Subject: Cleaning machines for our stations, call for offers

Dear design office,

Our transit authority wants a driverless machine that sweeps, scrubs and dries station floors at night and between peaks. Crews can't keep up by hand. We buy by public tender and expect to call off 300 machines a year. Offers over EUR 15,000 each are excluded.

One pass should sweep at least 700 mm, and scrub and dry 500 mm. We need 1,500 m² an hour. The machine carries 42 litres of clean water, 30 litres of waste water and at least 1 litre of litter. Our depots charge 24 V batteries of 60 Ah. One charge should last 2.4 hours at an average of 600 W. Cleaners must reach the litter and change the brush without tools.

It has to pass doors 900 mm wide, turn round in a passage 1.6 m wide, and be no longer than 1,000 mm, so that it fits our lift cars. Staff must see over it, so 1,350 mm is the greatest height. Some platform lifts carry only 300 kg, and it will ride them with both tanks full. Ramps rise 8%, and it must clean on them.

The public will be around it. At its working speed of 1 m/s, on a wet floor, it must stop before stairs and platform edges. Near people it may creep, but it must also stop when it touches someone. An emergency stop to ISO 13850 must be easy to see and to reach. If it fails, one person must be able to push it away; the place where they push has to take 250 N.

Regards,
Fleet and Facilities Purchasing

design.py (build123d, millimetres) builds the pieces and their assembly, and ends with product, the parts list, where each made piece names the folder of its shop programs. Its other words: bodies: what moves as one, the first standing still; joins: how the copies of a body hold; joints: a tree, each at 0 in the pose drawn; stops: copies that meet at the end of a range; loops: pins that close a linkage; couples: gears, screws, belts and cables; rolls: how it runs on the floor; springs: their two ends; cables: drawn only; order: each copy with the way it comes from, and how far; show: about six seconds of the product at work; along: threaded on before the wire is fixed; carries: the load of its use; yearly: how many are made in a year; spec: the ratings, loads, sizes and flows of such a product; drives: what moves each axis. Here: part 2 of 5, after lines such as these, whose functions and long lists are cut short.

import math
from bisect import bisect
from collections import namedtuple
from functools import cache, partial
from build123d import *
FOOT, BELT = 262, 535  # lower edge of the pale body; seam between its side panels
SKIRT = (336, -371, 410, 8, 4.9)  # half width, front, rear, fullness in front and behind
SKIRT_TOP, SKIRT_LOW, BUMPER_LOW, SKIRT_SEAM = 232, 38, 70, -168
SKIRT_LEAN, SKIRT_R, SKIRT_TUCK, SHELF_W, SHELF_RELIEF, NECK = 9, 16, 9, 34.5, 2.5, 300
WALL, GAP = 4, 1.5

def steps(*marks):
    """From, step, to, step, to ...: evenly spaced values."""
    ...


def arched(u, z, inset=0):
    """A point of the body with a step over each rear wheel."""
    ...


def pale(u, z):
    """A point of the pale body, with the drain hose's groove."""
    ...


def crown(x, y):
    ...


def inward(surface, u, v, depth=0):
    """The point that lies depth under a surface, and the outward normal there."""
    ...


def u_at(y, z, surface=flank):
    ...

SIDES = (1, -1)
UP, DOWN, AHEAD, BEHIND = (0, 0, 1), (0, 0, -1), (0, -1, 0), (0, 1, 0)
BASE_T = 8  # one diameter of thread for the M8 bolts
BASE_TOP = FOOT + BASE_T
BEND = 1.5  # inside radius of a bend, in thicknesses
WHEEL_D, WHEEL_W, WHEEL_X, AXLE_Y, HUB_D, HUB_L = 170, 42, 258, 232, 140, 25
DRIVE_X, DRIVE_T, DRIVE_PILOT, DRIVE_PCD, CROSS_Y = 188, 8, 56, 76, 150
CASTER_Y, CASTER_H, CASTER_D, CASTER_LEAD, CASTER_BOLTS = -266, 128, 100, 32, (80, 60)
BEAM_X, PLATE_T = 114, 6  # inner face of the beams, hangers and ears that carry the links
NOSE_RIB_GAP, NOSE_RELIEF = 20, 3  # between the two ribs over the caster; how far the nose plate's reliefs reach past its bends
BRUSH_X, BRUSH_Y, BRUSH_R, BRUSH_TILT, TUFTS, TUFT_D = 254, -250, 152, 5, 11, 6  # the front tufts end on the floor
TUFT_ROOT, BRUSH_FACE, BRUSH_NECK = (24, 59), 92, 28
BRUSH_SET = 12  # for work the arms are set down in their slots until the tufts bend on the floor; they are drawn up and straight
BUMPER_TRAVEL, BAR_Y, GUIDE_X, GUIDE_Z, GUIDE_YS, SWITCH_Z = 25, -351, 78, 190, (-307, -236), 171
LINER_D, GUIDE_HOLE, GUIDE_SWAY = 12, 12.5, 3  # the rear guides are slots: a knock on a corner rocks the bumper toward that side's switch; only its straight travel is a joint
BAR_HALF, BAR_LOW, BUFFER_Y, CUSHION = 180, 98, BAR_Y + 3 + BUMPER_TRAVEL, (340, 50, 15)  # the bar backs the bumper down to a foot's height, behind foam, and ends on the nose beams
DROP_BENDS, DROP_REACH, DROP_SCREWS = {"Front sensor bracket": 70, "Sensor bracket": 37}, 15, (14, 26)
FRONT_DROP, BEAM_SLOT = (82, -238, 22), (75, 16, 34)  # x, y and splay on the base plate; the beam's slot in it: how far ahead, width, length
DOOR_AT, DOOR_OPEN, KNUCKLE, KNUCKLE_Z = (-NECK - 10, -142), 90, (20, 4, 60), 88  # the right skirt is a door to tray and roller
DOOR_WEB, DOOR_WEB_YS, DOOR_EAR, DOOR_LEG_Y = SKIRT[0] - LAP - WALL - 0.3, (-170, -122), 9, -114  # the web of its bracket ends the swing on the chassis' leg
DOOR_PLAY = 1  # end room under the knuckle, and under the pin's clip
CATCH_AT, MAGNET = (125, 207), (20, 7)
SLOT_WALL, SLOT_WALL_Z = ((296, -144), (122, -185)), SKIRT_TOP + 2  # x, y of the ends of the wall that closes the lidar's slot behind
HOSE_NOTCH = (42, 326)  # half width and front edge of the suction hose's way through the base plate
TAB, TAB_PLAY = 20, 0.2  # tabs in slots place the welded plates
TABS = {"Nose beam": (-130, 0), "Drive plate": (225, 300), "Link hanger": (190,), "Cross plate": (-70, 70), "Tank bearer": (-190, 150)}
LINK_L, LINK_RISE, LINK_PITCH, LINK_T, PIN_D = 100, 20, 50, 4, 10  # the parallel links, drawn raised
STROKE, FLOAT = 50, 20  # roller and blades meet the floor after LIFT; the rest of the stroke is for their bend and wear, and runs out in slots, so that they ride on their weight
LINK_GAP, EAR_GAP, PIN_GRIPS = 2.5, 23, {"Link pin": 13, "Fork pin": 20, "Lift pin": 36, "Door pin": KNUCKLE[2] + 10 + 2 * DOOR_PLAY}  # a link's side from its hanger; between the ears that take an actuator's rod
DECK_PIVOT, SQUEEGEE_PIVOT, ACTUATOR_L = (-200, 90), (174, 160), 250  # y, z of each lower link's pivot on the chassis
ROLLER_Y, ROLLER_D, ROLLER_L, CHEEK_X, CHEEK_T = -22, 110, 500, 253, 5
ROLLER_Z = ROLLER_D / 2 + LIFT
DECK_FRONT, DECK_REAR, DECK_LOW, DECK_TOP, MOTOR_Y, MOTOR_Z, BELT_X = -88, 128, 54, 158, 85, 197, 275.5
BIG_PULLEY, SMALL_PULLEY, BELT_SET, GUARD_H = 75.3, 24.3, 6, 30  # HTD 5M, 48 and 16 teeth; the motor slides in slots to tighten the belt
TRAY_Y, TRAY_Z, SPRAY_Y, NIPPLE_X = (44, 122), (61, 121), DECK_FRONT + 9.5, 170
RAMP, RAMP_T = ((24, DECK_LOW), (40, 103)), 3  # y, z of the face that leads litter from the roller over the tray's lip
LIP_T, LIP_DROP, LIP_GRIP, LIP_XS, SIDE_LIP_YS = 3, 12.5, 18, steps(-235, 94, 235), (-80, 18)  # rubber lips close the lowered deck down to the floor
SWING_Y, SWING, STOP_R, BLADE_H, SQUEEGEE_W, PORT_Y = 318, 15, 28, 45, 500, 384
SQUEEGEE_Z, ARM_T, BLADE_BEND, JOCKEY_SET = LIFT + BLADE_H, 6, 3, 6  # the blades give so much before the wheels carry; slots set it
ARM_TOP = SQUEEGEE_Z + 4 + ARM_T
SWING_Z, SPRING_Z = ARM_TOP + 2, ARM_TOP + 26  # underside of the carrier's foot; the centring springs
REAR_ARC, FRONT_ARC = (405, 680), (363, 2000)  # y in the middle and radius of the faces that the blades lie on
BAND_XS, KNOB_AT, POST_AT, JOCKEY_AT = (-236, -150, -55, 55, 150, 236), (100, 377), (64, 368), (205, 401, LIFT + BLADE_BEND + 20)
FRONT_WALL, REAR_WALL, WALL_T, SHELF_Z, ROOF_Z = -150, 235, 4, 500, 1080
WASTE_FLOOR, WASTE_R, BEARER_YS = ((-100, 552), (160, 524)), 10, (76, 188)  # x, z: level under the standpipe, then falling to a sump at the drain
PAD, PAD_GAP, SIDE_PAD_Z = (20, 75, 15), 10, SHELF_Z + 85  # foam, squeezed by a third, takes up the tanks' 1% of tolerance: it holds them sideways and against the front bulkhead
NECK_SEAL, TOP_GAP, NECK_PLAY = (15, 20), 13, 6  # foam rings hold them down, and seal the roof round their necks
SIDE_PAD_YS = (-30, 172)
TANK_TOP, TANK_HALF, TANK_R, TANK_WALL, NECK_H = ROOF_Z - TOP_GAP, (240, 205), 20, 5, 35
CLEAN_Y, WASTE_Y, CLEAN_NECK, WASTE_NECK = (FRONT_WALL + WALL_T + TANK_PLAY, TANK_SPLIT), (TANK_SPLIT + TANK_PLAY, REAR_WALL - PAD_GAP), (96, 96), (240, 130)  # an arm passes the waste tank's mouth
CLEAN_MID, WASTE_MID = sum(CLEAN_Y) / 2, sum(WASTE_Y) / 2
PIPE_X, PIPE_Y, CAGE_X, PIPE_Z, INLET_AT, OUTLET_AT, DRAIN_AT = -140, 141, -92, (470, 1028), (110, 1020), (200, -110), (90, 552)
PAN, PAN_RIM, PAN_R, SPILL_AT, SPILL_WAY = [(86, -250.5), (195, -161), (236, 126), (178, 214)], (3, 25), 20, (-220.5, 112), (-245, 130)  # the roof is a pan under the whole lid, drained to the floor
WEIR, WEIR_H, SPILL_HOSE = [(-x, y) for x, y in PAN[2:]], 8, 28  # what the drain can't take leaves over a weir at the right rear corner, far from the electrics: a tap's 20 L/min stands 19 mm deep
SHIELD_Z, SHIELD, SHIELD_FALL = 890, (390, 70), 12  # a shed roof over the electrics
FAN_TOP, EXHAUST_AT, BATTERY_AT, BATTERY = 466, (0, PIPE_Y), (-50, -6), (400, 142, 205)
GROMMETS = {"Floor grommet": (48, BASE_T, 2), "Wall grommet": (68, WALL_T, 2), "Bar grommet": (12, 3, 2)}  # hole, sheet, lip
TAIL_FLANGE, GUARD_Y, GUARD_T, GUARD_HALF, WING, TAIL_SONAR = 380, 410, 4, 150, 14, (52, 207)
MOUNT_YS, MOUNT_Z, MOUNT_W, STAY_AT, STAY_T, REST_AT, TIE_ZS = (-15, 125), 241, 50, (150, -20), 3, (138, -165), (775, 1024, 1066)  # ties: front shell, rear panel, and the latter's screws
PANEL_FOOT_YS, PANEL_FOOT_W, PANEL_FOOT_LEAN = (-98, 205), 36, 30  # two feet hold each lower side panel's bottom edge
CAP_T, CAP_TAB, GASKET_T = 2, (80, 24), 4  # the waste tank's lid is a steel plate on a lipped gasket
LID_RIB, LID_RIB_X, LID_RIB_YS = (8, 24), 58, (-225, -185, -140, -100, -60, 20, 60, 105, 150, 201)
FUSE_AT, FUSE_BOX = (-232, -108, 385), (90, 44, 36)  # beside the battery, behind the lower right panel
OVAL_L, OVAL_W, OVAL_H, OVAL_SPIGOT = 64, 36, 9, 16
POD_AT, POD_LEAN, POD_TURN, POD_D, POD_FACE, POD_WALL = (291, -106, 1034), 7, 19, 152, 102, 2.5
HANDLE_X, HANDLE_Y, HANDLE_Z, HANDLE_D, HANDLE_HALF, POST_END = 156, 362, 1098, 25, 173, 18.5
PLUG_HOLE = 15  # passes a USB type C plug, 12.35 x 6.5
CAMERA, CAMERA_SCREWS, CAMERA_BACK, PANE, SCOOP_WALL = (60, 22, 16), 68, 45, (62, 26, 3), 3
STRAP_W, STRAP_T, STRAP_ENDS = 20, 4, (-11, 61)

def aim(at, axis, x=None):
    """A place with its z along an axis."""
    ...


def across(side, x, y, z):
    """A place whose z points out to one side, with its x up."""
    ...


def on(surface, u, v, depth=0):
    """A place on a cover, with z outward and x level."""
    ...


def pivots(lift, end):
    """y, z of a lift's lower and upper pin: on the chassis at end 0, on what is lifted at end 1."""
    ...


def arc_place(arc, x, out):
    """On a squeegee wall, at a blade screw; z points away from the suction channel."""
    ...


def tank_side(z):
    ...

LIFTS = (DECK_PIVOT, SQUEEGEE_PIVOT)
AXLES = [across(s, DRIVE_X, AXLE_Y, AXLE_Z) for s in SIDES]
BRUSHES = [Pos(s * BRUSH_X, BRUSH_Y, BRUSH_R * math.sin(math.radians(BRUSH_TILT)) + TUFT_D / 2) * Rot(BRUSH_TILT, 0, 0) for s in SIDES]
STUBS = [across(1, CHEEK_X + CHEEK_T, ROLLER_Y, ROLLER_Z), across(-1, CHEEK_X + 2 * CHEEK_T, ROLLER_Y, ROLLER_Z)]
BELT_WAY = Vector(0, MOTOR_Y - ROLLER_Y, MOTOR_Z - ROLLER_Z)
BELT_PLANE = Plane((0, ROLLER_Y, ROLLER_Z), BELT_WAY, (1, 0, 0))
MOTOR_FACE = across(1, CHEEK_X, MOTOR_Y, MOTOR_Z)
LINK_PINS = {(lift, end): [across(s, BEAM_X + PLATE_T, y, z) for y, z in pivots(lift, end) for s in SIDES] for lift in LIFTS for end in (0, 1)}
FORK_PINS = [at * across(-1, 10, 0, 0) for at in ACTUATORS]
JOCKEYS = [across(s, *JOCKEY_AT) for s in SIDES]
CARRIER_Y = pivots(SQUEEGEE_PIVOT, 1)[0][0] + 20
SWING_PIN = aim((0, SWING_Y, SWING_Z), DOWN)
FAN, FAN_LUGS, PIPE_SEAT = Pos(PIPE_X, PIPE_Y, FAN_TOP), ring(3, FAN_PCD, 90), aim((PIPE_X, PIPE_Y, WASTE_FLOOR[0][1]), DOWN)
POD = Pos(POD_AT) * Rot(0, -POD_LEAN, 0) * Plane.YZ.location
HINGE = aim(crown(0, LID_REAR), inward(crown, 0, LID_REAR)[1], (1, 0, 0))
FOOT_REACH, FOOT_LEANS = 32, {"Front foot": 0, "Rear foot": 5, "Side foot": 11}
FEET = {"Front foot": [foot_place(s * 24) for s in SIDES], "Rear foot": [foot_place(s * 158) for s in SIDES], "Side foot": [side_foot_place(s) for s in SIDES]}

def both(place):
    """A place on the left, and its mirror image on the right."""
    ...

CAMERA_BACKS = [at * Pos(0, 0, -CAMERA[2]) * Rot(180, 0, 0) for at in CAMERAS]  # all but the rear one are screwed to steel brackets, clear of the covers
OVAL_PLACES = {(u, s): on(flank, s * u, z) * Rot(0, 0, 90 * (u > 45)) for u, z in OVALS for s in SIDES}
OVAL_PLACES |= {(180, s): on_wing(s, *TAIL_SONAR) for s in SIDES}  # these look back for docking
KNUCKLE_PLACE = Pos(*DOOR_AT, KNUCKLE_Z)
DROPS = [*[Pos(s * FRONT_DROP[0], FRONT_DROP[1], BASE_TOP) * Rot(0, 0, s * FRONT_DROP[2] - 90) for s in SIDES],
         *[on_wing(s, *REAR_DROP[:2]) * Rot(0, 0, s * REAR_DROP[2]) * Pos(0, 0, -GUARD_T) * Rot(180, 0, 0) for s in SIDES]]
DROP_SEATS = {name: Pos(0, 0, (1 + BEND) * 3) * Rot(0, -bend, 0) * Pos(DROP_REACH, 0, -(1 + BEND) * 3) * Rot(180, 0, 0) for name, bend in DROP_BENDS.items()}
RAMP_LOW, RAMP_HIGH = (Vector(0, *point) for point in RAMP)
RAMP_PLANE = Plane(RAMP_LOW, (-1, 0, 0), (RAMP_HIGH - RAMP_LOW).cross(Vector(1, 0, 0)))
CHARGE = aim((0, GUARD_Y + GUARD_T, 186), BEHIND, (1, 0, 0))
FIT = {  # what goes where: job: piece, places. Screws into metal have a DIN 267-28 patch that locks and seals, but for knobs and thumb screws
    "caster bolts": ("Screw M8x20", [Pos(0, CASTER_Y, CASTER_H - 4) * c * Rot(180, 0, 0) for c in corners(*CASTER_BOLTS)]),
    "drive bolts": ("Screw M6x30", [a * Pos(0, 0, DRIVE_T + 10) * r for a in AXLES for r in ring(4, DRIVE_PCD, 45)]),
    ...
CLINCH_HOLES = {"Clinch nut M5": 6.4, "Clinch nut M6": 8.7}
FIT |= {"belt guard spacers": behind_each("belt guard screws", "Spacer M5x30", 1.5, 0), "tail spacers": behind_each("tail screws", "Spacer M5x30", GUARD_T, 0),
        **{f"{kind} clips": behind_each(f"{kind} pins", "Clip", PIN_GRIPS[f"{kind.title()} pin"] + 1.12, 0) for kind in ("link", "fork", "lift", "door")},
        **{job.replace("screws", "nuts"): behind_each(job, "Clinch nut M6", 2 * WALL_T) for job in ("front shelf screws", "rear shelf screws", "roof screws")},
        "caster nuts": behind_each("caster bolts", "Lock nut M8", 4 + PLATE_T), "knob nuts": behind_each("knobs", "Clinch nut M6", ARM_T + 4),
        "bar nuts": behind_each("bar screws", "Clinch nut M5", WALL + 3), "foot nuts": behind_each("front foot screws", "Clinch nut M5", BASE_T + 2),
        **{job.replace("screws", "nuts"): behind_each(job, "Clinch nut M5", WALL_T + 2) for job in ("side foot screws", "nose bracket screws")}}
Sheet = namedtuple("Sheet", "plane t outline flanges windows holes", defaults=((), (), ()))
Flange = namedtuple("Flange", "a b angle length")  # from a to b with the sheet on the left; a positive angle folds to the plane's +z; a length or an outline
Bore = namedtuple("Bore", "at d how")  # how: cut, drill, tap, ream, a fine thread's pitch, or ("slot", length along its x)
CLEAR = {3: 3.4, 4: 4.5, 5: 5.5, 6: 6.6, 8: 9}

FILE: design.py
def bores(spots, d, how="cut"):
    return [Bore(at, d, how) for at in (FIT[spots][1] if isinstance(spots, str) else spots)]


def tapped(d, *jobs):
    return [b for job in jobs for b in bores(job, d, "tap")]


def clear(d, *jobs):
    return [b for job in jobs for b in bores(job, CLEAR[d])]


def slots(spots, d, length):
    return bores(spots, d, ("slot", length))


def clinched(*jobs):
    return [b for job in jobs for b in bores(job, CLINCH_HOLES[FIT[job][0]], "drill")]


def grommet_holes(job):
    return bores(job, GROMMETS[FIT[job][0]][0])


def mirrored(*half):
    """An outline from its right half, listed from the bottom up."""
    return [*half, *[(-p[0], *p[1:]) for p in half[::-1] if p[0]]]


def rectangle(x0, y0, x1, y1, r=0):
    return [(x0, y0, r), (x1, y0, r), (x1, y1, r), (x0, y1, r)]


def outline_face(points):
    """A face through corners (x, y) or (x, y, radius)."""
    if isinstance(points, Face):
        return points
    face = Face(Wire.make_polygon([p[:2] for p in points]))
    for x, y, *r in points:
        if r and r[0]:
            face = face.fillet_2d(r[0], [face.vertices().sort_by_distance((x, y, 0))[0]])
    return face if face.normal_at().Z > 0 else -face


def leaves(sheet):
    """Each flat part of a sheet: its flange (none for the base), its face, its place as bent, and its holes."""
    out, radius = [], BEND * sheet.t
    base = outline_face(sheet.outline)
    parts = [(None, base - [outline_face(w) for w in sheet.windows] if sheet.windows else base, Location())]
    for flange in sheet.flanges:
        width, pivot = math.dist(flange.a, flange.b), sheet.t + radius if flange.angle > 0 else -radius
        root = aim(flange.b, UP, Vector(flange.a) - Vector(flange.b))
        shape = flange.length if isinstance(flange.length, list) else [(0, 0), (width, 0), (width, flange.length, 5), (0, flange.length, 5)]
        parts.append((flange, outline_face(shape), root * Pos(0, 0, pivot) * Rot(flange.angle, 0, 0) * Pos(0, 0, -pivot)))
    for flange, face, place in parts:
        to_leaf = (sheet.plane.location * place).inverse()
        spots = [(to_leaf * bore.at, bore) for bore in sheet.holes]
        holes = [(at.position.X, at.position.Y, bore._replace(at=at)) for at, bore in spots
                 if abs(at.z_axis.direction.Z) > 0.999 and abs(at.position.Z) < 70 and face.is_inside((at.position.X, at.position.Y, 0))]
        out.append((flange, face, place, holes))
    return out


def hole_face(bore):
    if isinstance(bore.how, tuple):
        half, way = (bore.how[1] + bore.d) / 2, bore.at.x_axis.direction
        return Rot(0, 0, math.degrees(math.atan2(way.Y, way.X))) * outline_face(rectangle(-half, -bore.d / 2, half, bore.d / 2, bore.d / 2 - 0.05))
    return Face(Wire.make_circle(bore.d / 2))


def fold(sheet):
    """The piece as cut, bent and drilled, lying on its base."""
    radius = BEND * sheet.t
    with BuildPart() as piece:
        for flange, face, place, holes in leaves(sheet):
            with BuildSketch(Plane(place)):
                add(face)
                for x, y, bore in holes:
                    with Locations((x, y)):
                        add(hole_face(bore), mode=Mode.SUBTRACT)
            extrude(amount=sheet.t, dir=place.z_axis.direction)
            if flange:
                a, b = Vector(flange.a), Vector(flange.b)
                edge = Face(Wire.make_polygon([a, b, b + (0, 0, sheet.t), a + (0, 0, sheet.t)]))
                pivot = Vector(0, 0, sheet.t + radius if flange.angle > 0 else -radius)
                add(Solid.revolve(edge, abs(flange.angle), Axis(b + pivot, (a - b) * flange.angle)))
    return piece.part


def back(t):
    """How far a right-angled bend starts before the flange's outer face."""
    return (1 + BEND) * t


def bent_to(plane, t, target, way, width, length):
    """A flange, folded to the plane's +z or -z, whose own z = 0 is the target's; it is centred on the target."""
    target = plane.location.inverse() * target
    at, normal = target.position, target.z_axis.direction
    out, angle = Vector(normal.X, normal.Y, 0).normalized() * -way, math.acos(normal.Z)
    start = Vector(at.X, at.Y, 0) + out * (at.Z * normal.Z / out.dot(normal) - (BEND + (way > 0)) * t * math.tan(angle / 2))
    a, b = (tuple(start + Vector(UP).cross(out) * s * width / 2)[:2] for s in (-1, 1))
    return Flange(a, b, way * math.degrees(angle), length)


def tabbed(name, z, height):
    """The corners of a plate's tabs: on its top edge from right to left, or on its bottom edge from left to right."""
    points = [(at + side * TAB / 2, z + height * tip) for at in TABS[name] for side, tip in ((-1, 0), (-1, 1), (1, 1), (1, 0))]
    return points[::-1] if height > 0 else points


def tab_slots(name, faces, t, turned=False):
    """Slots for the tabs of plates that lie at these x, or turned, at these y."""
    spans = [((face - TAB_PLAY, at - TAB / 2 - TAB_PLAY), (face + t + TAB_PLAY, at + TAB / 2 + TAB_PLAY)) for face in faces for at in TABS[name]]
    return [rectangle(*low[::-1], *high[::-1]) if turned else rectangle(*low, *high) for low, high in spans]


def flat_base_plate():
    side, rear = NECK - back(BASE_T), TAIL_FLANGE - back(BASE_T)
    half = [(0, -341), (170, -339), (270, -300, 70), (side, -200, 0), (side, 290), (225, rear), (HOSE_NOTCH[0], rear), (*HOSE_NOTCH, 20), (0, HOSE_NOTCH[1])]
    long, short, start = 58, 17, -125
    fore, aft, foot = DOOR_AT[1] - DOOR_AT[0] - DOOR_WEB + 3 - start, DOOR_LEG_Y - start, BASE_TOP - back(BASE_T) - KNUCKLE_Z
    leg = [(0, 0), (53, 0), (53, long, 5), (aft, long, 5), (aft, foot, 5), (fore, foot, 3), (fore, 85, 10), (0, 45, 10)]  # carries the door's knuckle
    necks = [Flange((side, start), (side, 275), -90, [(0, 0), (400, 0), (400, long, 5), (110, long, 5), (110, short, 5), (0, short, 5)]),
             Flange((-side, 275), (-side, 30), -90, [(0, 0), (245, 0), (245, short, 5), (135, short, 5), (135, long, 5), (0, long, 5)]), Flange((-side, -72), (-side, start), -90, leg)]
    tails = [Flange((160, rear), (48, rear), -90, 92), Flange((-48, rear), (-160, rear), -90, 92)]
    ways = [(0, pivots(lift, 1)[0][0], 46) for lift in LIFTS] + [(*EXHAUST_AT, 60), (*SPILL_WAY, SPILL_HOSE + 4)]
    ways += [(at.position.X, at.position.Y, d) for job, d in (("lidar screws", 9), ("bar screws", 12)) for at in FIT[job][1]]  # for the key
    seats = [*tab_slots("Nose beam", (BEAM_X, -BEAM_X - PLATE_T), PLATE_T), *tab_slots("Link hanger", (BEAM_X, -BEAM_X - PLATE_T), PLATE_T),
             *tab_slots("Drive plate", (DRIVE_X, -DRIVE_X - DRIVE_T), DRIVE_T), *tab_slots("Cross plate", (CROSS_Y,), PLATE_T, True)]
    holes = [*tapped(8, "front wall bolts", "rear wall bolts", "battery bolts"), *tapped(6, "skirt screws", "panel foot screws"), *tapped(5, "rear foot screws", "pump screws", "valve screws", "tail spacers"),
             *tapped(4, "front drop screws", "door magnet"), *clear(5, "front foot screws"), *slots([at * Pos(BEAM_SLOT[0], 0) for at in DROPS[:2]], *BEAM_SLOT[1:]),
             *bores("glands", 16, 1.5), *grommet_holes("floor grommets"), *[Bore(Pos(x, y, FOOT), d, "cut") for x, y, d in ways]]
    return Sheet(Plane.XY.offset(FOOT), BASE_T, [p for p in mirrored(*half) if p[0]], necks + tails, seats, holes)


def flat_nose_beam():
    outline = [(BUFFER_Y, 98, 3), (-225, 98, 10), (-214, 74, 8), (-184, 74, 10), (-140, 150), (-128, 186, 12), (-20, 186, 20), (25, 245), (25, FOOT), *tabbed("Nose beam", FOOT, BASE_T - 2),
               (-158, FOOT), (-158, 218, 10), (BUFFER_Y, 218, 8)]
    return Sheet(Plane.YZ.offset(BEAM_X), PLATE_T, outline, holes=[*bores(LINK_PINS[DECK_PIVOT, 0], PIN_D, "ream"), *tapped(6, "arm screws")])


def flat_nose_plate():
    fore, aft = GUIDE_YS[0] + back(PLATE_T), GUIDE_YS[1] + PLATE_T - back(PLATE_T)
    half = [(51, BUFFER_Y, 6), (51, fore + NOSE_RELIEF, 2.9), (58, fore + NOSE_RELIEF, 2.9), (58, fore), (BEAM_X, fore),
            (BEAM_X, aft), (58, aft), (58, aft - NOSE_RELIEF, 2.9), (51, aft - NOSE_RELIEF, 2.9), (51, CASTER_Y + 46, 6)]
    tall = GUIDE_Z + 16 - CASTER_H - back(PLATE_T)
    tabs = [Flange((58, fore), (98, fore), 90, tall), Flange((-98, fore), (-58, fore), 90, tall), Flange((98, aft), (58, aft), 90, tall), Flange((-58, aft), (-98, aft), 90, tall)]
    near, far = ([aim((s * GUIDE_X, y, GUIDE_Z), AHEAD, (1, 0, 0)) for s in SIDES] for y in GUIDE_YS)
    holes = [*clear(8, "caster bolts"), *tapped(4, "lidar spacers"), *bores(near, GUIDE_HOLE, "drill"), *slots(far, GUIDE_HOLE, GUIDE_SWAY), *bores("bumper switches", 12, 1)]
    return Sheet(Plane.XY.offset(CASTER_H), PLATE_T, mirrored(*half), tabs, holes=holes)


def flat_nose_rib():
    """One of two, either side of the caster's axis, that carry its knocks and twist across to the beams; its corners clear the weld and the brush arms' screws.
    The rear one is welded first, along its front face but for the lidar spacers' seats."""
    low = CASTER_H + PLATE_T
    return Sheet(Plane.XZ.offset(-CASTER_Y + NOSE_RIB_GAP / 2), PLATE_T, mirrored((BEAM_X - 12, low), (BEAM_X, low + 12), (BEAM_X, low + 20)))


def flat_drive_plate():
    outline = [(CROSS_Y, 110), (AXLE_Y - 45, 34, 20), (AXLE_Y + 52, 34, 30), (AXLE_Y + 52, 150), (AXLE_Y + 95, FOOT), *tabbed("Drive plate", FOOT, BASE_T - 2), (CROSS_Y, FOOT)]
    return Sheet(Plane.YZ.offset(DRIVE_X), DRIVE_T, outline, holes=[*bores(AXLES, DRIVE_PILOT + 0.3), *clear(6, "drive bolts")])


def flat_cross_plate():
    ways = [aim((x, CROSS_Y, 228), AHEAD) for x in (-60, 60)]
    outline = [(-DRIVE_X, 112), (DRIVE_X, 112), (DRIVE_X, FOOT), *tabbed("Cross plate", FOOT, BASE_T - 2), (-DRIVE_X, FOOT)]
    return Sheet(Plane.XZ.offset(-CROSS_Y - PLATE_T), PLATE_T, outline, holes=bores(ways, 40))


def flat_link_hanger():
    (y, z), front = SQUEEGEE_PIVOT, CROSS_Y + PLATE_T
    outline = [(front, z - 16), (y + 17, z - 16, 10), (y + 17, 230), (y + 35, FOOT), *tabbed("Link hanger", FOOT, BASE_T - 2), (front, FOOT)]
    return Sheet(Plane.YZ.offset(BEAM_X), PLATE_T, outline, holes=bores(LINK_PINS[SQUEEGEE_PIVOT, 0], PIN_D, "ream"))


def flat_brush_arm():
    root = BEAM_X + PLATE_T + back(4) - BRUSH_X
    holes = [*bores([BRUSHES[0] * Pos(0, 0, BRUSH_FACE)], 25.2), *clear(4, "brush motor screws"), *slots([at * Pos(BRUSH_SET / 2, 0) for at in FIT["arm screws"][1]], CLEAR[6], BRUSH_SET)]
    outline = [(root, -32), (30, -32, 25), (30, 32, 25), (root, 32)]
    return Sheet(Plane(BRUSHES[0] * Pos(0, 0, BRUSH_FACE - 4)), 4, outline, [Flange((root, 32), (root, -32), 90, 37 + BRUSH_SET)], holes=holes)


def driver_ways():
    """A straight driver reaches the front shell's foot screws through the bumper's shelf and bar."""
    return [Pos(at.position.X, at.position.Y, SKIRT_TOP) for at in FIT["front foot screws"][1]]


def flat_bumper_bar():
    """Its face stays above the swivelling caster; the lidar stands between the two flanges that carry the shell."""
    top, root, reach = SKIRT_TOP - WALL - back(3), 40, 72
    flanges = [Flange((BAR_HALF, top), (root, top), -90, reach), Flange((-root, top), (-BAR_HALF, top), -90, reach)]
    holes = [*clinched("bar nuts"), *bores("guide nuts", 8.1, "drill"), *bores(driver_ways(), 14), *grommet_holes("bar grommet")]
    return Sheet(Plane.XZ.offset(-BAR_Y - 3), 3, mirrored((BAR_HALF, BAR_LOW, 5), (BAR_HALF, top)), flanges, holes=holes)


def flat_sensor_bracket(name):
    """Aims a drop sensor outward and down: in front through the base plate and the lidar's slot, over the bumper; behind from under the tail guard."""
    far, screws = -DROP_SCREWS[1] - 8, [Pos(-x, 0) for x in DROP_SCREWS]
    holes = [*(bores(screws, 4, "tap") if name == "Sensor bracket" else bores(screws, CLEAR[4])), *bores([DROP_SEATS[name]], 12, 1)]
    return Sheet(Plane.XY, 3, [(far, -12, 5), (0, -12), (0, 12), (far, 12, 5)], [Flange((0, -12), (0, 12), DROP_BENDS[name], DROP_REACH + 12)], holes=holes)


def flat_wall(ends, height, less=0):
    """A strip of 3 mm that stands on edge between two points."""
    half = math.dist(*ends) / 2 - less
    return Sheet(Plane.XZ.offset(-1.5), 3, rectangle(-half, 0, half, height))


def wall_place(ends, z):
    a, b = (Vector(*end, z) for end in ends)
    return aim((a + b) / 2, UP, b - a)


def flat_link():
    """One folded link spans both sides of a lift, so that they move as one."""
    side = BEAM_X - LINK_GAP
    edge, ends = side - back(LINK_T), [across(s, side, y, 0) for s in SIDES for y in (0, LINK_L)]
    arm = [(0, 0), (LINK_L - 56, 0), (LINK_L - 56, 3), (LINK_L - 16, 3, 11.9), (LINK_L - 16, 27, 11.9), (-40, 27, 11.9), (-40, 3, 11.9), (0, 3)]
    arms = [Flange((edge, 28), (edge, LINK_L - 28), -90, arm), Flange((-edge, LINK_L - 28), (-edge, 28), -90, arm)]
    return Sheet(Plane.XY.offset(21), LINK_T, rectangle(-edge, 28, edge, LINK_L - 28), arms, holes=bores(ends, 12, "ream"))


def flat_deck_hood():
    fore, aft = DECK_FRONT + back(2), DECK_REAR - back(2)
    walls = [Flange((-CHEEK_X, fore), (CHEEK_X, fore), -90, 83), Flange((CHEEK_X, aft), (-CHEEK_X, aft), -90, 60)]
    return Sheet(Plane.XY.offset(DECK_TOP - 2), 2, rectangle(-CHEEK_X, fore, CHEEK_X, aft), walls, holes=bores([Pos(NIPPLE_X, SPRAY_Y, DECK_TOP)], 6, "drill"))


TRAY_WINDOW = rectangle(TRAY_Y[0] - 0.5, TRAY_Z[0], TRAY_Y[1] + 0.5, TRAY_Z[1] + 2, 2)


def flat_drive_cheek():
    top = MOTOR_Z + 42
    outline = [(DECK_FRONT - 4, DECK_LOW, 8), (DECK_REAR + 4, DECK_LOW, 8), (DECK_REAR + 4, top, 10), (MOTOR_Y - 42, top, 10), (10, DECK_TOP + 4), (DECK_FRONT - 4, DECK_TOP + 4, 8)]
    along_belt = [aim(at.position, (1, 0, 0), BELT_WAY) for at in (MOTOR_FACE, *FIT["motor screws"][1])]
    holes = [*bores(STUBS[:1], 40.2), *tapped(5, "housing screws", "belt guard spacers"), *slots(along_belt[:1], 40.4, BELT_SET), *slots(along_belt[1:], CLEAR[5], BELT_SET)]
    return Sheet(Plane.YZ.offset(CHEEK_X), CHEEK_T, outline, windows=[TRAY_WINDOW], holes=holes)


def flat_idler_cheek():
    r = ROLLER_D / 2 + 3  # the roller comes out through the arch
    outline = [(ROLLER_Y + r, 89), (RAMP[0][0] - 1, DECK_LOW), (DECK_REAR + 4, DECK_LOW, 8), (DECK_REAR + 4, DECK_TOP + 4, 8), (-110, DECK_TOP + 4, 8), (-110, 120, 8), (DECK_FRONT - 4, 105), (DECK_FRONT - 4, 70, 3),
               (ROLLER_Y - r, 70, 3), (ROLLER_Y - r, ROLLER_Z + r, r - 0.1), (ROLLER_Y + r, ROLLER_Z + r, r - 0.1)]
    return Sheet(Plane.YZ.offset(-CHEEK_X - CHEEK_T), CHEEK_T, outline, windows=[TRAY_WINDOW], holes=tapped(5, "idler screws", "tray screw"))


def flat_idler_plate():
    outline = [(DECK_FRONT - 2, DECK_LOW, 10), (40, DECK_LOW, 10), (40, DECK_TOP + 2, 8), (-110, DECK_TOP + 2, 8), (-110, 120, 8), (DECK_FRONT - 2, 105)]
    return Sheet(Plane.YZ.offset(-CHEEK_X - 2 * CHEEK_T), CHEEK_T, outline, holes=[*bores(STUBS, 40.2), *tapped(5, "housing screws"), *clear(5, "idler screws")])


def flat_debris_ramp():
    return Sheet(RAMP_PLANE, RAMP_T, rectangle(-CHEEK_X, 1, CHEEK_X, (RAMP_HIGH - RAMP_LOW).length), holes=tapped(4, "lip screws"))


def flat_ramp_lip():
    """Rubber: it wipes the floor behind the roller, and turns litter up the ramp."""
    return Sheet(RAMP_PLANE.offset(RAMP_T), LIP_T, rectangle(0.5 - CHEEK_X, -LIP_DROP, CHEEK_X - 0.5, LIP_GRIP), holes=clear(4, "lip screws"))


def flat_lip_band():
    return Sheet(RAMP_PLANE.offset(RAMP_T + LIP_T), 2, rectangle(4 - CHEEK_X, 1, CHEEK_X - 4, LIP_GRIP - 1, 3), holes=clear(4, "lip screws"))


def lift_ear(lift, outline):
    """One of two beside an actuator's rod. The load hangs on the pin at the slot's top."""
    y, z = pivots(lift, 1)[1]
    return Sheet(Plane.YZ.offset(EAR_GAP / 2), PLATE_T, outline, holes=slots([across(1, 0, y, z - FLOAT / 2)], PIN_D + 0.3, FLOAT - 0.3))


def flat_deck_lift_ear():
    y, z = pivots(DECK_PIVOT, 1)[1]
    low = z - FLOAT - 15
    return lift_ear(DECK_PIVOT, [(y - 15, low, 12), (DECK_FRONT, low), (DECK_FRONT, DECK_TOP), (-55, DECK_TOP), (-55, DECK_TOP + 6), (y + 12, z + 15), (y - 15, z + 15, 14)])


def flat_deck_ear():
    (y, low), (_, high) = pivots(DECK_PIVOT, 1)
    outline = [(y - 15, low - 15, 12), (DECK_FRONT, low - 15), (DECK_FRONT, DECK_TOP), (-55, DECK_TOP), (-55, DECK_TOP + 6), (y + 12, high + 15), (y - 15, high + 15, 14)]
    return Sheet(Plane.YZ.offset(BEAM_X), PLATE_T, outline, holes=bores(LINK_PINS[DECK_PIVOT, 1], PIN_D, "ream"))


def flat_belt_guard():
    far = BELT_WAY.length + 22
    outline = [(-40, -17), (-14, -42), (far, -22), (far, 22), (-40, 45)]
    toward = lambda a, b: tuple(Vector(a) + (Vector(b) - Vector(a)).normalized() * 2.5)[:2]
    sides = [Flange(toward(a, b), toward(b, a), -90, GUARD_H - 4) for a, b in zip(outline, outline[1:] + outline[:1])]
    return Sheet(BELT_PLANE.offset(CHEEK_X + CHEEK_T + GUARD_H), 1.5, outline, sides, holes=clear(5, "belt guard screws"))


def flat_debris_tray():
    """Holds 1.5 L under its front lip; the wet drains back to the floor."""
    x0, x1, y0, y1 = -CHEEK_X - CHEEK_T - 1.5 + back(1.5), CHEEK_X + CHEEK_T - back(1.5), TRAY_Y[0] + back(1.5), TRAY_Y[1] - back(1.5)
    tall = TRAY_Z[1] - TRAY_Z[0] - back(1.5)
    walls = [Flange((x0 + 1, y0), (x1 - 1, y0), 90, 38), Flange((x1 - 1, y1), (x0 + 1, y1), 90, tall), Flange((x1, y0 + 1), (x1, y1 - 1), 90, tall), Flange((x0, y1 - 1), (x0, y0 + 1), 90, tall + 24)]
    drains = [Pos(x, y, TRAY_Z[0]) for x in steps(-210, 60, 210) for y in (70, 96)]
    return Sheet(Plane.XY.offset(TRAY_Z[0]), 1.5, rectangle(x0, y0, x1, y1), walls, holes=[*bores(drains, 4), *clear(5, "tray screw")])


def flat_carrier():
    """The stop screw's head ends the swing in a slot of the foot."""
    low, swing, play = SWING_Z + back(PLATE_T), math.radians(SWING), 1.3
    half = [(76, low, 5), (BEAM_X + 12, 160, 10), (BEAM_X + 12, 248, 6)]
    foot = Flange((-26, low), (26, low), -90, SWING_Y + STOP_R + 14 - CARRIER_Y - back(PLATE_T))
    holes = [*tapped(8, "swing screw"), *tapped(5, "spring eyes"),
             *slots([Pos(0, SWING_Y + STOP_R * math.cos(swing), SWING_Z)], 10 + 2 * play, 2 * (STOP_R * math.sin(swing) - play))]
    return Sheet(Plane.XZ.offset(-CARRIER_Y - PLATE_T), PLATE_T, mirrored(*half), [foot], [rectangle(30, 175, 95, 228, 10), rectangle(-95, 175, -30, 228, 10)], holes)

def flat_carrier_lift_ear():
    y, z = pivots(SQUEEGEE_PIVOT, 1)[1]
    return lift_ear(SQUEEGEE_PIVOT, [(y - 15, z - FLOAT - 15, 14), (CARRIER_Y, z - FLOAT - 15), (CARRIER_Y, z + 15), (y - 15, z + 15, 14)])


def flat_carrier_ear():
    (y, low), (_, high) = pivots(SQUEEGEE_PIVOT, 1)
    outline = [(y - 15, low - 15, 14), (CARRIER_Y, low - 15), (CARRIER_Y, high + 15), (y - 15, high + 15, 14)]
    return Sheet(Plane.YZ.offset(BEAM_X), PLATE_T, outline, holes=bores(LINK_PINS[SQUEEGEE_PIVOT, 1], PIN_D, "ream"))


def flat_swing_arm():
    x, y = KNOB_AT
    half = [(22, SWING_Y - 18, 15), (x + 18, y - 20, 10), (x + 18, y + 16, 10), (x - 18, y + 16, 10), (40, 358, 10)]
    holes = [*bores([SWING_PIN], 12, "ream"), *clear(6, "knobs"), *tapped(6, "stop screw"), *tapped(5, "posts")]
    return Sheet(Plane.XY.offset(ARM_TOP - ARM_T), ARM_T, mirrored(*half), holes=holes)


def arc_y(arc, x, out):
    return arc[0] - arc[1] + math.sqrt((arc[1] + out) ** 2 - x * x)


def flat_squeegee_plate():
    end, leg = SQUEEGEE_W / 2, JOCKEY_AT[0] - back(4)
    with BuildSketch() as top:
        with BuildLine():
            ThreePointArc(*[(x, arc_y(FRONT_ARC, x, -5)) for x in (-end, 0, end)])
            ThreePointArc(*[(x, arc_y(REAR_ARC, x, 5)) for x in (-end, 0, end)])
            for x in (-end, end):
                Line((x, arc_y(FRONT_ARC, x, -5)), (x, arc_y(REAR_ARC, x, 5)))
        make_face()
        with Locations(*[(s * (leg - 14), JOCKEY_AT[1] - 14) for s in SIDES]):
            Rectangle(28, 60)
    y0, y1 = JOCKEY_AT[1] - 16, JOCKEY_AT[1] + 16
    legs = [Flange((leg, y0), (leg, y1), -90, 28), Flange((-leg, y1), (-leg, y0), -90, 28)]
    return Sheet(Plane.XY.offset(SQUEEGEE_Z), 4, top.face(), legs, holes=[*bores([Pos(0, PORT_Y, SQUEEGEE_Z)], 34), *clinched("knob nuts"), *slots(JOCKEYS, 8.3, JOCKEY_SET)])


def actuator_tab(lift, wall, way):
    """A tab lanced from a bulkhead for an actuator's upper pin, and its window."""
    y, z = pivots(lift, 1)[1][0], pivots(lift, 1)[1][1] + ACTUATOR_L
    root, length = -WALL_T / 2 - BEND * WALL_T, abs(y - wall) - BEND * WALL_T + 14
    return Flange((root, z - 14), (root, z + 20), 90 * way, length), rectangle(root, z - 19, root + length + 15, z + 25)


def flat_front_bulkhead():
    """An ear on each edge holds the front shell's top."""
    low, high, tie = BASE_TOP + back(WALL_T), ROOF_Z - back(WALL_T), TIE_ZS[0]
    edge = lambda s, z: (s * (268 - 80 * (z - low) / (high - low)), z)
    outline = mirrored(edge(1, low), edge(1, tie - 18), (258, tie - 18, 6), (258, tie + 18, 6), edge(1, tie + 18), edge(1, high))
    tab, window = actuator_tab(DECK_PIVOT, FRONT_WALL + WALL_T, -1)
    sides = [Flange(*[edge(s, z) for z in span][::s], 90, 18) for span in ((low + 16, tie - 28), (tie + 28, high - 16)) for s in SIDES]
    flanges = [Flange((120, low), (250, low), 90, 30), Flange((-250, low), (-120, low), 90, 30), Flange((175, high), (-175, high), 90, 30), *sides, tab]
    holes = [*clear(8, "front wall bolts"), *clear(6, "front shelf screws"), *clear(5, "side foot screws", "fuse bracket screws"), *clinched("roof nuts"), *tapped(4, "box screws", "shield screws"), *tapped(3, "board spacers"),
             *bores(FORK_PINS[:1], PIN_D + 0.05, "ream"), *grommet_holes("wall grommets")]
    return Sheet(Plane.XZ.offset(-FRONT_WALL - WALL_T), WALL_T, outline, flanges, [window], holes)


def flat_rear_bulkhead():
    low, high = BASE_TOP + back(WALL_T), HANDLE_Z + 16
    outline = mirrored((258, low), (174, high, 16))
    edge = lambda s, t: (s * (258 - 84 * t), low + (high - low) * t)
    tab, window = actuator_tab(SQUEEGEE_PIVOT, REAR_WALL + WALL_T, -1)
    flanges = [Flange((80, low), (240, low), -90, 30), Flange((-240, low), (-80, low), -90, 30), Flange(edge(1, 0.02), edge(1, 0.88), -90, 16), Flange(edge(-1, 0.88), edge(-1, 0.02), -90, 16), tab]
    holes = [*clear(8, "rear wall bolts", "handle nuts"), *clear(6, "rear shelf screws", "hinge bracket screws"), *tapped(5, "rear stay screws"),
             *bores(FORK_PINS[1:], PIN_D + 0.05, "ream"), *bores([aim((INLET_AT[0], REAR_WALL, INLET_AT[1]), AHEAD)], 64)]
    return Sheet(Plane.XZ.offset(-REAR_WALL - WALL_T), WALL_T, outline, flanges, [window, rectangle(-200, 320, -70, 440, 15), rectangle(90, 320, 200, 440, 15)], holes)


def flat_tank_shelf():
    fore, aft, side = FRONT_WALL + WALL_T + back(4), REAR_WALL - back(4), tank_side(SIDE_PAD_Z) + PAD_GAP + 4 - back(4)
    flanges = [Flange((-220, fore), (220, fore), -90, 28), Flange((220, aft), (-220, aft), -90, 28)]
    flanges += [Flange(*[(s * side, y - 42), (s * side, y + 42)][::s], 90, SIDE_PAD_Z - SHELF_Z + 8) for s in SIDES for y in SIDE_PAD_YS]
    holes = [*clinched("front shelf nuts", "rear shelf nuts"), *tapped(4, "fan mounts"), *bores([FAN], 60), *bores([Pos(*OUTLET_AT, SHELF_Z)], 36)]
    return Sheet(Plane.XY.offset(SHELF_Z - 4), 4, rectangle(-side, fore, side, aft), flanges, tab_slots("Tank bearer", BEARER_YS, 4, True), holes)


def flat_tank_bearer():
    """One of two under the waste tank's sloping floor."""
    high, low = WASTE_FLOOR
    outline = [(-220, SHELF_Z), *tabbed("Tank bearer", SHELF_Z, -3), (220, SHELF_Z), (220, low[1], 3), (*low, 200), (*high, 200), (-220, high[1], 3)]
    return Sheet(Plane.XZ.offset(-4), 4, outline)


def neck_outline(neck, more=0):
    """A circle or an oval, so much larger all round."""
    length, width = (size + 2 * more for size in neck)
    with BuildSketch(mode=Mode.PRIVATE) as outline:
        SlotOverall(length, width) if length > width else Circle(width / 2)
    return outline.face()


NECKS = [(CLEAN_MID, CLEAN_NECK), (WASTE_MID, WASTE_NECK)]


def flat_roof():
    aft = REAR_WALL - back(WALL_T)
    half = [*[(x + dx, y + dy, PAN_R + 4) for (x, y), (dx, dy) in zip(PAN, ((2, -4.5), (4.5, -2), (5, 1)))], (180, aft)]
    holes = [*clear(6, "roof screws"), *clear(8, "handle nuts"), *clear(5, "nose bracket screws"), *tapped(6, "hinge bracket screws"), *tapped(4, "hood screws"),
             *bores("roof gland", 12, 1.5), *bores([Pos(*SPILL_AT, ROOF_Z)], 22)]
    necks = [Pos(0, y) * neck_outline(neck, NECK_PLAY) for y, neck in NECKS]
    return Sheet(Plane.XY.offset(ROOF_Z), WALL_T, mirrored(*half), [Flange((170, aft), (-170, aft), 90, 24)], necks, holes)


def flat_tail_guard():
    low, high, reach, x = 140, SKIRT_TOP, 106, GUARD_HALF
    wing = lambda *ends: [(0, 0), (high - low, 0), (high - low, reach, ends[0]), (0, reach, ends[1])]
    wings = [Flange((x, low), (x, high), WING, wing(12, 45)), Flange((-x, high), (-x, low), WING, wing(45, 12))]
    holes = [*clear(5, "tail screws"), *tapped(4, "charge screws"), *bores([CHARGE * Pos(s * 33, 0) for s in SIDES], 20),
             *clear(4, "rear drop screws"), *bores([OVAL_PLACES[180, s] for s in SIDES], OVAL_SPIGOT + 0.2)]
    return Sheet(Plane.XZ.offset(-GUARD_Y - GUARD_T), GUARD_T, rectangle(-x, low, x, high), wings, holes=holes)


def flat_hinge_bracket():
    """Takes the hinge's screws under the hood, and leads the open lid's load into the rear bulkhead."""
    plane, half = Plane(HINGE * Pos(0, 0, -WALL - 0.35 - 4)), 55
    leg = bent_to(plane, 4, aim((0, REAR_WALL + WALL_T, HANDLE_Z), BEHIND), -1, 2 * half, 36)
    return Sheet(plane, 4, [(-half, 9, 3), (half, 9, 3), *leg[:2]], [leg], holes=[*tapped(4, "hinge screws"), *clear(6, "hinge bracket screws")])


def flat_lid_bracket():
    """Takes the hinge's screws under the lid; its arms are bonded along the ribs."""
    edge, fore, aft = LID_RIB_X - 0.1 - back(4), -26, -4
    arm = [(0, 0), (aft - fore, 0), (aft - fore, 3), (80, 3, 5), (80, 20, 5), (0, 20, 5)]
    arms = [Flange((edge, fore), (edge, aft), -90, arm), Flange((-edge, aft), (-edge, fore), -90, [(aft - fore - x, *rest) for x, *rest in arm])]
    return Sheet(Plane(HINGE * Pos(0, 0, -WALL - 0.55 - 4)), 4, rectangle(-edge, fore, edge, aft), arms, holes=tapped(4, "hinge screws"))


def flat_drip_shield():
    """Its end lips send drips over its front edge, clear of the boxes."""
    plane, half = Plane(Pos(0, FRONT_WALL, SHIELD_Z) * Rot(SHIELD_FALL, 0, 0)), SHIELD[0] / 2
    rear = bent_to(plane, 2, aim((0, FRONT_WALL, SHIELD_Z), AHEAD), 1, SHIELD[0] - 6, 26)
    aft = rear.a[1]
    lips = [Flange((half, -SHIELD[1]), (half, aft - 4), 90, 12), Flange((-half, aft - 4), (-half, -SHIELD[1]), 90, 12)]
    return Sheet(plane, 2, rectangle(-half, -SHIELD[1], half, aft), [rear, *lips], holes=clear(4, "shield screws"))


def flat_fuse_bracket():
    """On the front bulkhead's back; it turns the fuses to the side."""
    edge, low, high = FUSE_AT[0] + back(4), FUSE_AT[2] - 63, FUSE_AT[2] + 63
    outline = [(edge, low), (edge + 32, low, 5), (edge + 32, high, 5), (edge, high)]
    holes = [*tapped(5, "fuse bracket screws"), *tapped(4, "fuse box screws")]
    return Sheet(Plane.XZ.offset(-FRONT_WALL - WALL_T - 4), 4, outline, [Flange((edge, high), (edge, low), -90, 52)], holes=holes)


def flat_waste_cap():
    """Spans the tank's mouth against the fan's 260 N; it is lifted by the tab in front."""
    (width, reach), edge = CAP_TAB, -WASTE_NECK[1] / 2
    face = (neck_outline(WASTE_NECK) + outline_face(rectangle(-width / 2, edge - reach, width / 2, edge))).face()
    return Sheet(Plane(Pos(0, WASTE_MID, TANK_TOP + NECK_H + GASKET_T)), CAP_T, face, [Flange((-width / 2, edge - reach), (width / 2, edge - reach), 60, 14)])


def flat_strap():
    """Bonded behind one panel, for a screw of the next."""
    return Sheet(Plane.XY.offset(-STRAP_T), STRAP_T, rectangle(-STRAP_W / 2, STRAP_ENDS[0], STRAP_W / 2, STRAP_ENDS[1], 3), holes=bores([Location()], 4, "tap"))


def flat_lid_rest():
    """Bonded under the hood; the lid's front end shuts on it."""
    return Sheet(Plane.XY.offset(-2), 2, rectangle(-24, -10, 24, 10, 4))


def flat_foot(name):
    """Bonded inside the shell and screwed to the frame: the front ones from below, in the lidar's slot; the side ones from behind, to the front bulkhead."""
    lean, screw = FOOT_LEANS[name], [Pos(-FOOT_REACH, 0)]
    edge = 20 * math.tan(math.radians(lean)) - back(2) * math.tan(math.radians(45 + lean / 2))
    outline = [(-FOOT_REACH - 10, -16, 5), (edge, -16), (edge, 16), (-FOOT_REACH - 10, 16, 5)]
    holes = bores(screw, CLEAR[5]) if name == "Rear foot" else bores(screw, CLINCH_HOLES["Clinch nut M5"], "drill")
    return Sheet(Plane.XY, 2, outline, [Flange((edge, -16), (edge, 16), 90 + lean, 22 if name == "Side foot" else 30)], holes=holes)


def flat_hood_stay():
    """Bonded under the hood's crown beside the lid, which shuts on it; screwed to the roof."""
    (x, y), low, high = STAY_AT, ROOF_Z + WALL_T + back(STAY_T), crown(0, STAY_AT[1])[2] - WALL - 0.1 - back(STAY_T)
    flanges = [Flange((y - 64, low), (y + 64, low), -90, 44), Flange((y + 36, high), (y - 36, high), -90, 34)]
    outline = [(y - 64, low), (y + 64, low), (y + 64, low + 12), (y + 36, high - 12), (y + 36, high), (y - 36, high), (y - 36, high - 12), (y - 64, low + 12)]
    return Sheet(Plane.YZ.offset(x - STAY_T), STAY_T, outline, flanges, holes=clear(4, "hood screws"))


def flat_rear_stay():
    """Bonded inside the rear panel's top, and screwed to the rear bulkhead."""
    plane = Plane.XY.offset(TIE_ZS[1] + 14)
    fore = bent_to(plane, 2, aim((0, REAR_WALL + WALL_T, TIE_ZS[2]), BEHIND), 1, 60, 32)
    aft = bent_to(plane, 2, on(pale, 180, TIE_ZS[1], WALL + 2.25), -1, 60, 24)
    return Sheet(plane, 2, [*fore[:2], *aft[:2]], [fore, aft], holes=clear(5, "rear stay screws"))


def camera_holes(*cameras):
    """For the screws and leads of these cameras."""
    return [hole for k in cameras for hole in (*bores([CAMERA_BACKS[k] * Pos(s * CAMERA_BACK / 2, 0) for s in SIDES], CLEAR[3]), *bores([CAMERA_BACKS[k]], PLUG_HOLE))]


def flat_nose_bracket():
    """Hangs under the roof's front edge, and carries the forward and the downward camera."""
    plane = Plane(CAMERA_BACKS[0])
    top, low = bent_to(plane, 2, aim((0, 0, ROOF_Z), DOWN), 1, CAMERA[0], 40), bent_to(plane, 2, CAMERA_BACKS[2], 1, CAMERA[0], 21)
    return Sheet(plane, 2, [*top[:2], *low[:2]], [top, low], holes=[*camera_holes(0, 2), *clinched("nose bracket nuts")])


def flat_pod_bracket(side):
    """Welded to a hood stay; its foot reaches through the hood into the pod. The driver reaches the camera's screws through two holes in its web."""
    k, plane, z, wide = 3 + (side < 0), Plane(both(POD * Pos(0, 0, -65))[side < 0]), ROOF_Z + 36, 92
    foot, arm = bent_to(plane, 2, CAMERA_BACKS[k], 1, CAMERA[0] + 10, 50), bent_to(plane, 2, Pos(0, POD_AT[1] + 18, z), -1, wide, 10)
    to_arm = (plane.location * leaves(Sheet(plane, 2, [*foot[:2], *arm[:2]], [arm]))[1][2]).inverse()
    ends = sorted((tuple((to_arm * Pos(side * STAY_AT[0], STAY_AT[1] + dy, z)).position)[:2] for dy in (-56, 10)), reverse=True)
    keys = [plane.intersect((CAMERA_BACKS[k] * Pos(s * CAMERA_BACK / 2, 0)).z_axis) for s in SIDES]
    holes = [*camera_holes(k), *bores([Location(plane.shift_origin(at)) for at in keys], 14)]
    return Sheet(plane, 2, [*foot[:2], *arm[:2]], [foot, arm._replace(length=[(0, 0), (wide, 0), (wide, 6), *ends, (0, 6)])], holes=holes)


def skirt_bracket(t, face, top, holes=()):
    """Bonded inside a skirt's wall; its upper leg lies on a face of the chassis."""
    z, inner, outer, y = 140, back(t), SKIRT[0] - WALL - 0.17 - face - back(t), MOUNT_W / 2
    legs = [Flange((inner, y), (inner, -y), 90, top - z - back(t)), Flange((outer, -y), (outer, y), -90, 58)]
    return Sheet(Plane.XY.offset(z), t, rectangle(inner, -y, outer, y), legs, holes=holes)


def flat_skirt_bracket():
    """Screwed to the chassis' neck, under the body's edge."""
    return skirt_bracket(3, NECK, MOUNT_Z + 9, bores([across(1, 3, 0, MOUNT_Z)], CLEAR[6]))


def flat_catch_bracket():
    """The magnet holds the door shut by it."""
    return skirt_bracket(2, NECK + MAGNET[1], CATCH_AT[1] + 13)


def flat_door_bracket():
    """Bonded inside the right skirt's nose; its ears straddle the knuckle."""
    low, high = KNUCKLE_Z - 5 - DOOR_PLAY + back(3), KNUCKLE_Z + KNUCKLE[2] + 5 - back(3)
    (nose, aft), fore, tip = DOOR_WEB_YS, DOOR_AT[1] - DOOR_EAR, DOOR_WEB + DOOR_AT[0] - back(3) + DOOR_EAR
    ear = [(0, 0), (aft - fore, 0), (aft - fore, tip, DOOR_EAR - 0.1), (14, tip, DOOR_EAR - 0.1)]
    ears = [Flange((fore, low), (aft, low), 90, ear), Flange((aft, high), (fore, high), 90, [(aft - fore - x, *rest) for x, *rest in ear])]
    outline = [(nose, low, 5), (aft, low), (aft, high), (nose, high, 5)]
    return Sheet(Plane.YZ.offset(-DOOR_WEB), 3, outline, ears, holes=bores([KNUCKLE_PLACE * Pos(0, 0, KNUCKLE[2] / 2)], PIN_D, "ream"))


def flat_panel_foot(side, k):
    """Bonded inside a lower side panel, and screwed to the chassis' neck in the slot under it."""
    y, z, lean = PANEL_FOOT_YS[k], FOOT + 28, math.radians(PANEL_FOOT_LEAN)
    plane = Plane((side * NECK, y, MOUNT_Z + 11), BEHIND, (side * math.cos(lean), 0, -math.sin(lean)))
    seat = on(arched, side * u_at(y, z, arched), z, WALL + 2.25)
    if not k:
        seat = aim(seat.position, (seat.z_axis.direction.X, 0, seat.z_axis.direction.Z)) * Pos(0, 0, -0.1)
    low, high = bent_to(plane, 2, across(side, NECK, y, MOUNT_Z), 1, PANEL_FOOT_W, 17), bent_to(plane, 2, seat, -1, PANEL_FOOT_W, 30)
    return Sheet(plane, 2, [*low[:2], *high[:2]], [low, high], holes=clear(6, "panel foot screws"))


def flat_lid_rib():
    """One of two, bonded under the lid, so that it turns its torque hinge and doesn't bend."""
    under = lambda y, depth: tuple(inward(crown, 0, y, WALL + 0.1 + depth)[0])[1:]
    with BuildSketch() as rib:
        with BuildLine():
            for depth in (0, LID_RIB[1]):
                for y0, y1 in zip(LID_RIB_YS, LID_RIB_YS[1:]):
                    a, middle, b = (under(y, depth) for y in (y0, (y0 + y1) / 2, y1))
                    Line(a, b) if abs(a[1] - b[1]) < 0.01 else ThreePointArc(a, middle, b)
            for y in (LID_RIB_YS[0], LID_RIB_YS[-1]):
                Line(under(y, 0), under(y, LID_RIB[1]))
        make_face()
    return Sheet(Plane.YZ.offset(LID_RIB_X), LID_RIB[0], rib.face())


SHEETS = {name: flat() for name, flat in {
    "Base plate": flat_base_plate, "Nose beam": flat_nose_beam, "Nose plate": flat_nose_plate, "Drive plate": flat_drive_plate, "Cross plate": flat_cross_plate,
    "Link hanger": flat_link_hanger, "Brush arm": flat_brush_arm, "Bumper bar": flat_bumper_bar, "Link": flat_link, "Deck hood": flat_deck_hood,
    "Drive cheek": flat_drive_cheek, "Idler cheek": flat_idler_cheek, "Idler plate": flat_idler_plate, "Deck ear": flat_deck_ear, "Belt guard": flat_belt_guard,
    "Debris tray": flat_debris_tray, "Carrier": flat_carrier, "Carrier ear": flat_carrier_ear, "Swing arm": flat_swing_arm, "Squeegee plate": flat_squeegee_plate,
    "Front bulkhead": flat_front_bulkhead, "Rear bulkhead": flat_rear_bulkhead, "Tank shelf": flat_tank_shelf, "Roof": flat_roof, "Tail guard": flat_tail_guard,
    "Hinge bracket": flat_hinge_bracket, "Lid bracket": flat_lid_bracket, "Drip shield": flat_drip_shield, "Fuse bracket": flat_fuse_bracket, "Waste cap": flat_waste_cap,
    "Slot wall": partial(flat_wall, SLOT_WALL, FOOT - SLOT_WALL_Z), "Spill weir": partial(flat_wall, WEIR, WEIR_H, 1.3), "Door bracket": flat_door_bracket, "Catch bracket": flat_catch_bracket,
    "Panel foot": partial(flat_panel_foot, 1, 0), "Left arch foot": partial(flat_panel_foot, 1, 1), "Right arch foot": partial(flat_panel_foot, -1, 1),
    "Strap": flat_strap, "Hood stay": flat_hood_stay, "Lid rest": flat_lid_rest, "Nose rib": flat_nose_rib, "Debris ramp": flat_debris_ramp,
    "Deck lift ear": flat_deck_lift_ear, "Carrier lift ear": flat_carrier_lift_ear, **{name: partial(flat_foot, name) for name in FEET},
    **{name: partial(flat_sensor_bracket, name) for name in DROP_BENDS}, "Ramp lip": flat_ramp_lip, "Lip band": flat_lip_band, "Tank bearer": flat_tank_bearer, "Rear stay": flat_rear_stay, "Nose bracket": flat_nose_bracket,
    "Left pod bracket": partial(flat_pod_bracket, 1), "Right pod bracket": partial(flat_pod_bracket, -1), "Skirt bracket": flat_skirt_bracket, "Lid rib": flat_lid_rib}.items()}


@cache
def make_sheet(name):
    return fold(SHEETS[name])


def laid(name, shift=Location()):
    """A sheet piece in its place."""
    return shift * SHEETS[name].plane.location * make_sheet(name)


# ======== The squeegee's rolled strips: arc, inside radius from the arc's, thickness, height, hole
STRIPS = {
    "Front wall": (FRONT_ARC, 0, 4, 25, 4), "Front blade": (FRONT_ARC, -3, 3, BLADE_H, CLEAR[4]), "Front band": (FRONT_ARC, -5, 2, 24, CLEAR[4]),
    "Rear wall": (REAR_ARC, -4, 4, 25, 4), "Rear blade": (REAR_ARC, 0, 3, BLADE_H, CLEAR[4]), "Rear band": (REAR_ARC, 3, 2, 24, CLEAR[4])}
NOTCH_XS, NOTCH = (-185, -100, -25, 25, 100, 185), (6, 9)  # water passes the front blade here


def strip_angle(name):
    """The blades run just past the plate's ends; the steel stops short of them."""
    return math.degrees(math.asin((SQUEEGEE_W / 2 + (0.5 if "blade" in name else -2)) / STRIPS[name][0][1]))


def strip_place(name):
    arc = STRIPS[name][0]
    return Pos(0, arc[0] - arc[1], SQUEEGEE_Z)


def make_strip(name):
    """Round the z axis, hanging from z = 0."""
    arc, inside, t, height, hole = STRIPS[name]
    with BuildPart() as strip:
        with BuildSketch(Plane.XZ.rotated((0, 0, 90 - strip_angle(name)))):
            with Locations((arc[1] + inside + t / 2, -height / 2)):
                Rectangle(t, height)
        revolve(axis=Axis.Z, revolution_arc=2 * strip_angle(name))
        with Locations(*[strip_place(name).inverse() * arc_place(arc, x, 0) for x in BAND_XS]):
            Cylinder(hole / 2, 16, mode=Mode.SUBTRACT)
        for x in NOTCH_XS if name == "Front blade" else ():
            with Locations(Rot(0, 0, -math.degrees(x / arc[1])) * Pos(0, arc[1], -height)):
                Box(NOTCH[0], 16, 2 * NOTCH[1], mode=Mode.SUBTRACT)
    return strip.part


# ======== Turned pieces: outside and inside as (diameter, z), from low z to high
def stepped(z, *lands, edge=0.5, hollow=False):
    """A profile of lands (diameter, length), with its ends chamfered."""
    points, way = [], 1 if hollow else -1
    for d, length in lands:
        points += [(d, z), (d, z + length)]
        z += length
    (d0, z0), (d1, z1) = points[0], points[-1]
    return [(d0 + way * 2 * edge, z0), (d0, z0 + edge), *points[1:-1], (d1, z1 - edge), (d1 + way * 2 * edge, z1)]


def pin_profile(grip):
    return stepped(-grip - 3.6, (PIN_D - 0.03, 2.45), (8, 1.05), (PIN_D - 0.03, grip + 0.1), (16, 3))  # groove for a DIN 6799 clip


SEAT = WHEEL_X - DRIVE_X  # along the axle from the drive plate's inner face
POST_L = HANDLE_Y - REAR_WALL - WALL_T
TYRE_RING = [(HUB_D + more, WHEEL_W / 2 + z) for more, z in ((0, -6), (4, -4), (4, 4), (0, 6))]  # keeps the tyre from walking off
TURNED = {
    "Axle": (stepped(-30, (20.01, 32.7), (19, 1.3), (20.01, 54), (26, SEAT - 58), (20, HUB_L - 1), (9.4, 3), (12, 18), edge=1), None),  # k5 seats for 6204, DIN 471 groove, M12
    "Axle housing": (stepped(4, (DRIVE_PILOT, 4), (90, 10), (58, 48)), stepped(4, (46.99, 14), (41, 26), (46.99, 22), hollow=True)),
    "Wheel hub": ([*stepped(0, (HUB_D, WHEEL_W), edge=1)[:2], *TYRE_RING, *stepped(0, (HUB_D, WHEEL_W), edge=1)[2:]], stepped(0, (20.02, HUB_L), (HUB_D - 24, WHEEL_W - HUB_L), hollow=True)),
    "Roller housing": (stepped(-22, (40, 22), (70, 5)), stepped(-22, (27.99, 8), (23, 11), (27.99, 8), hollow=True)),  # 6001 seats
    "Roller shaft": (stepped(-50, (12, 24), (16, 4), (12.01, 50)), None),
    "Brush hub": ([(66, 44), (86, 50), (86, 60), (56, 68), (BRUSH_NECK, 70), (BRUSH_NECK, 79.5), (BRUSH_NECK - 1, 80)], [(11, 44), (11, 50), (5.5, 50), (5.5, 56), (10.05, 56), (10.05, 80)]),
    **{name: (pin_profile(grip), None) for name, grip in PIN_GRIPS.items()},
    "Handle post": ([(21, 0), (22, 0.5), (22, POST_L - 26), (37, POST_L - 12), (37, POST_L + 12), (24, POST_L + POST_END)], [(CLEAR[8], 0), (CLEAR[8], POST_L + POST_END)])}
KEYSEATS, KEY_W, KEY_FLOOR, KEY_TOP = ((-26, -2), (SEAT + 2, SEAT + 22)), 6, 6.5, 12.8  # DIN 6885, 6 x 6
KEYSEAT_W = KEY_W - 0.02  # P9
CROSS_PINS, CROSS_PIN_SEAT = (-38, 10), 3.98  # ISO 2338, 4 m6


def lathe_body(outside, inside=None):
    bore = inside[::-1] if inside else [(0, outside[-1][1]), (0, outside[0][1])]
    with BuildPart(mode=Mode.PRIVATE) as body:
        with BuildSketch(Plane.XZ):
            add(outline_face([(d / 2, z) for d, z in outside + bore]))
        revolve(axis=Axis.Z)
    return body.part
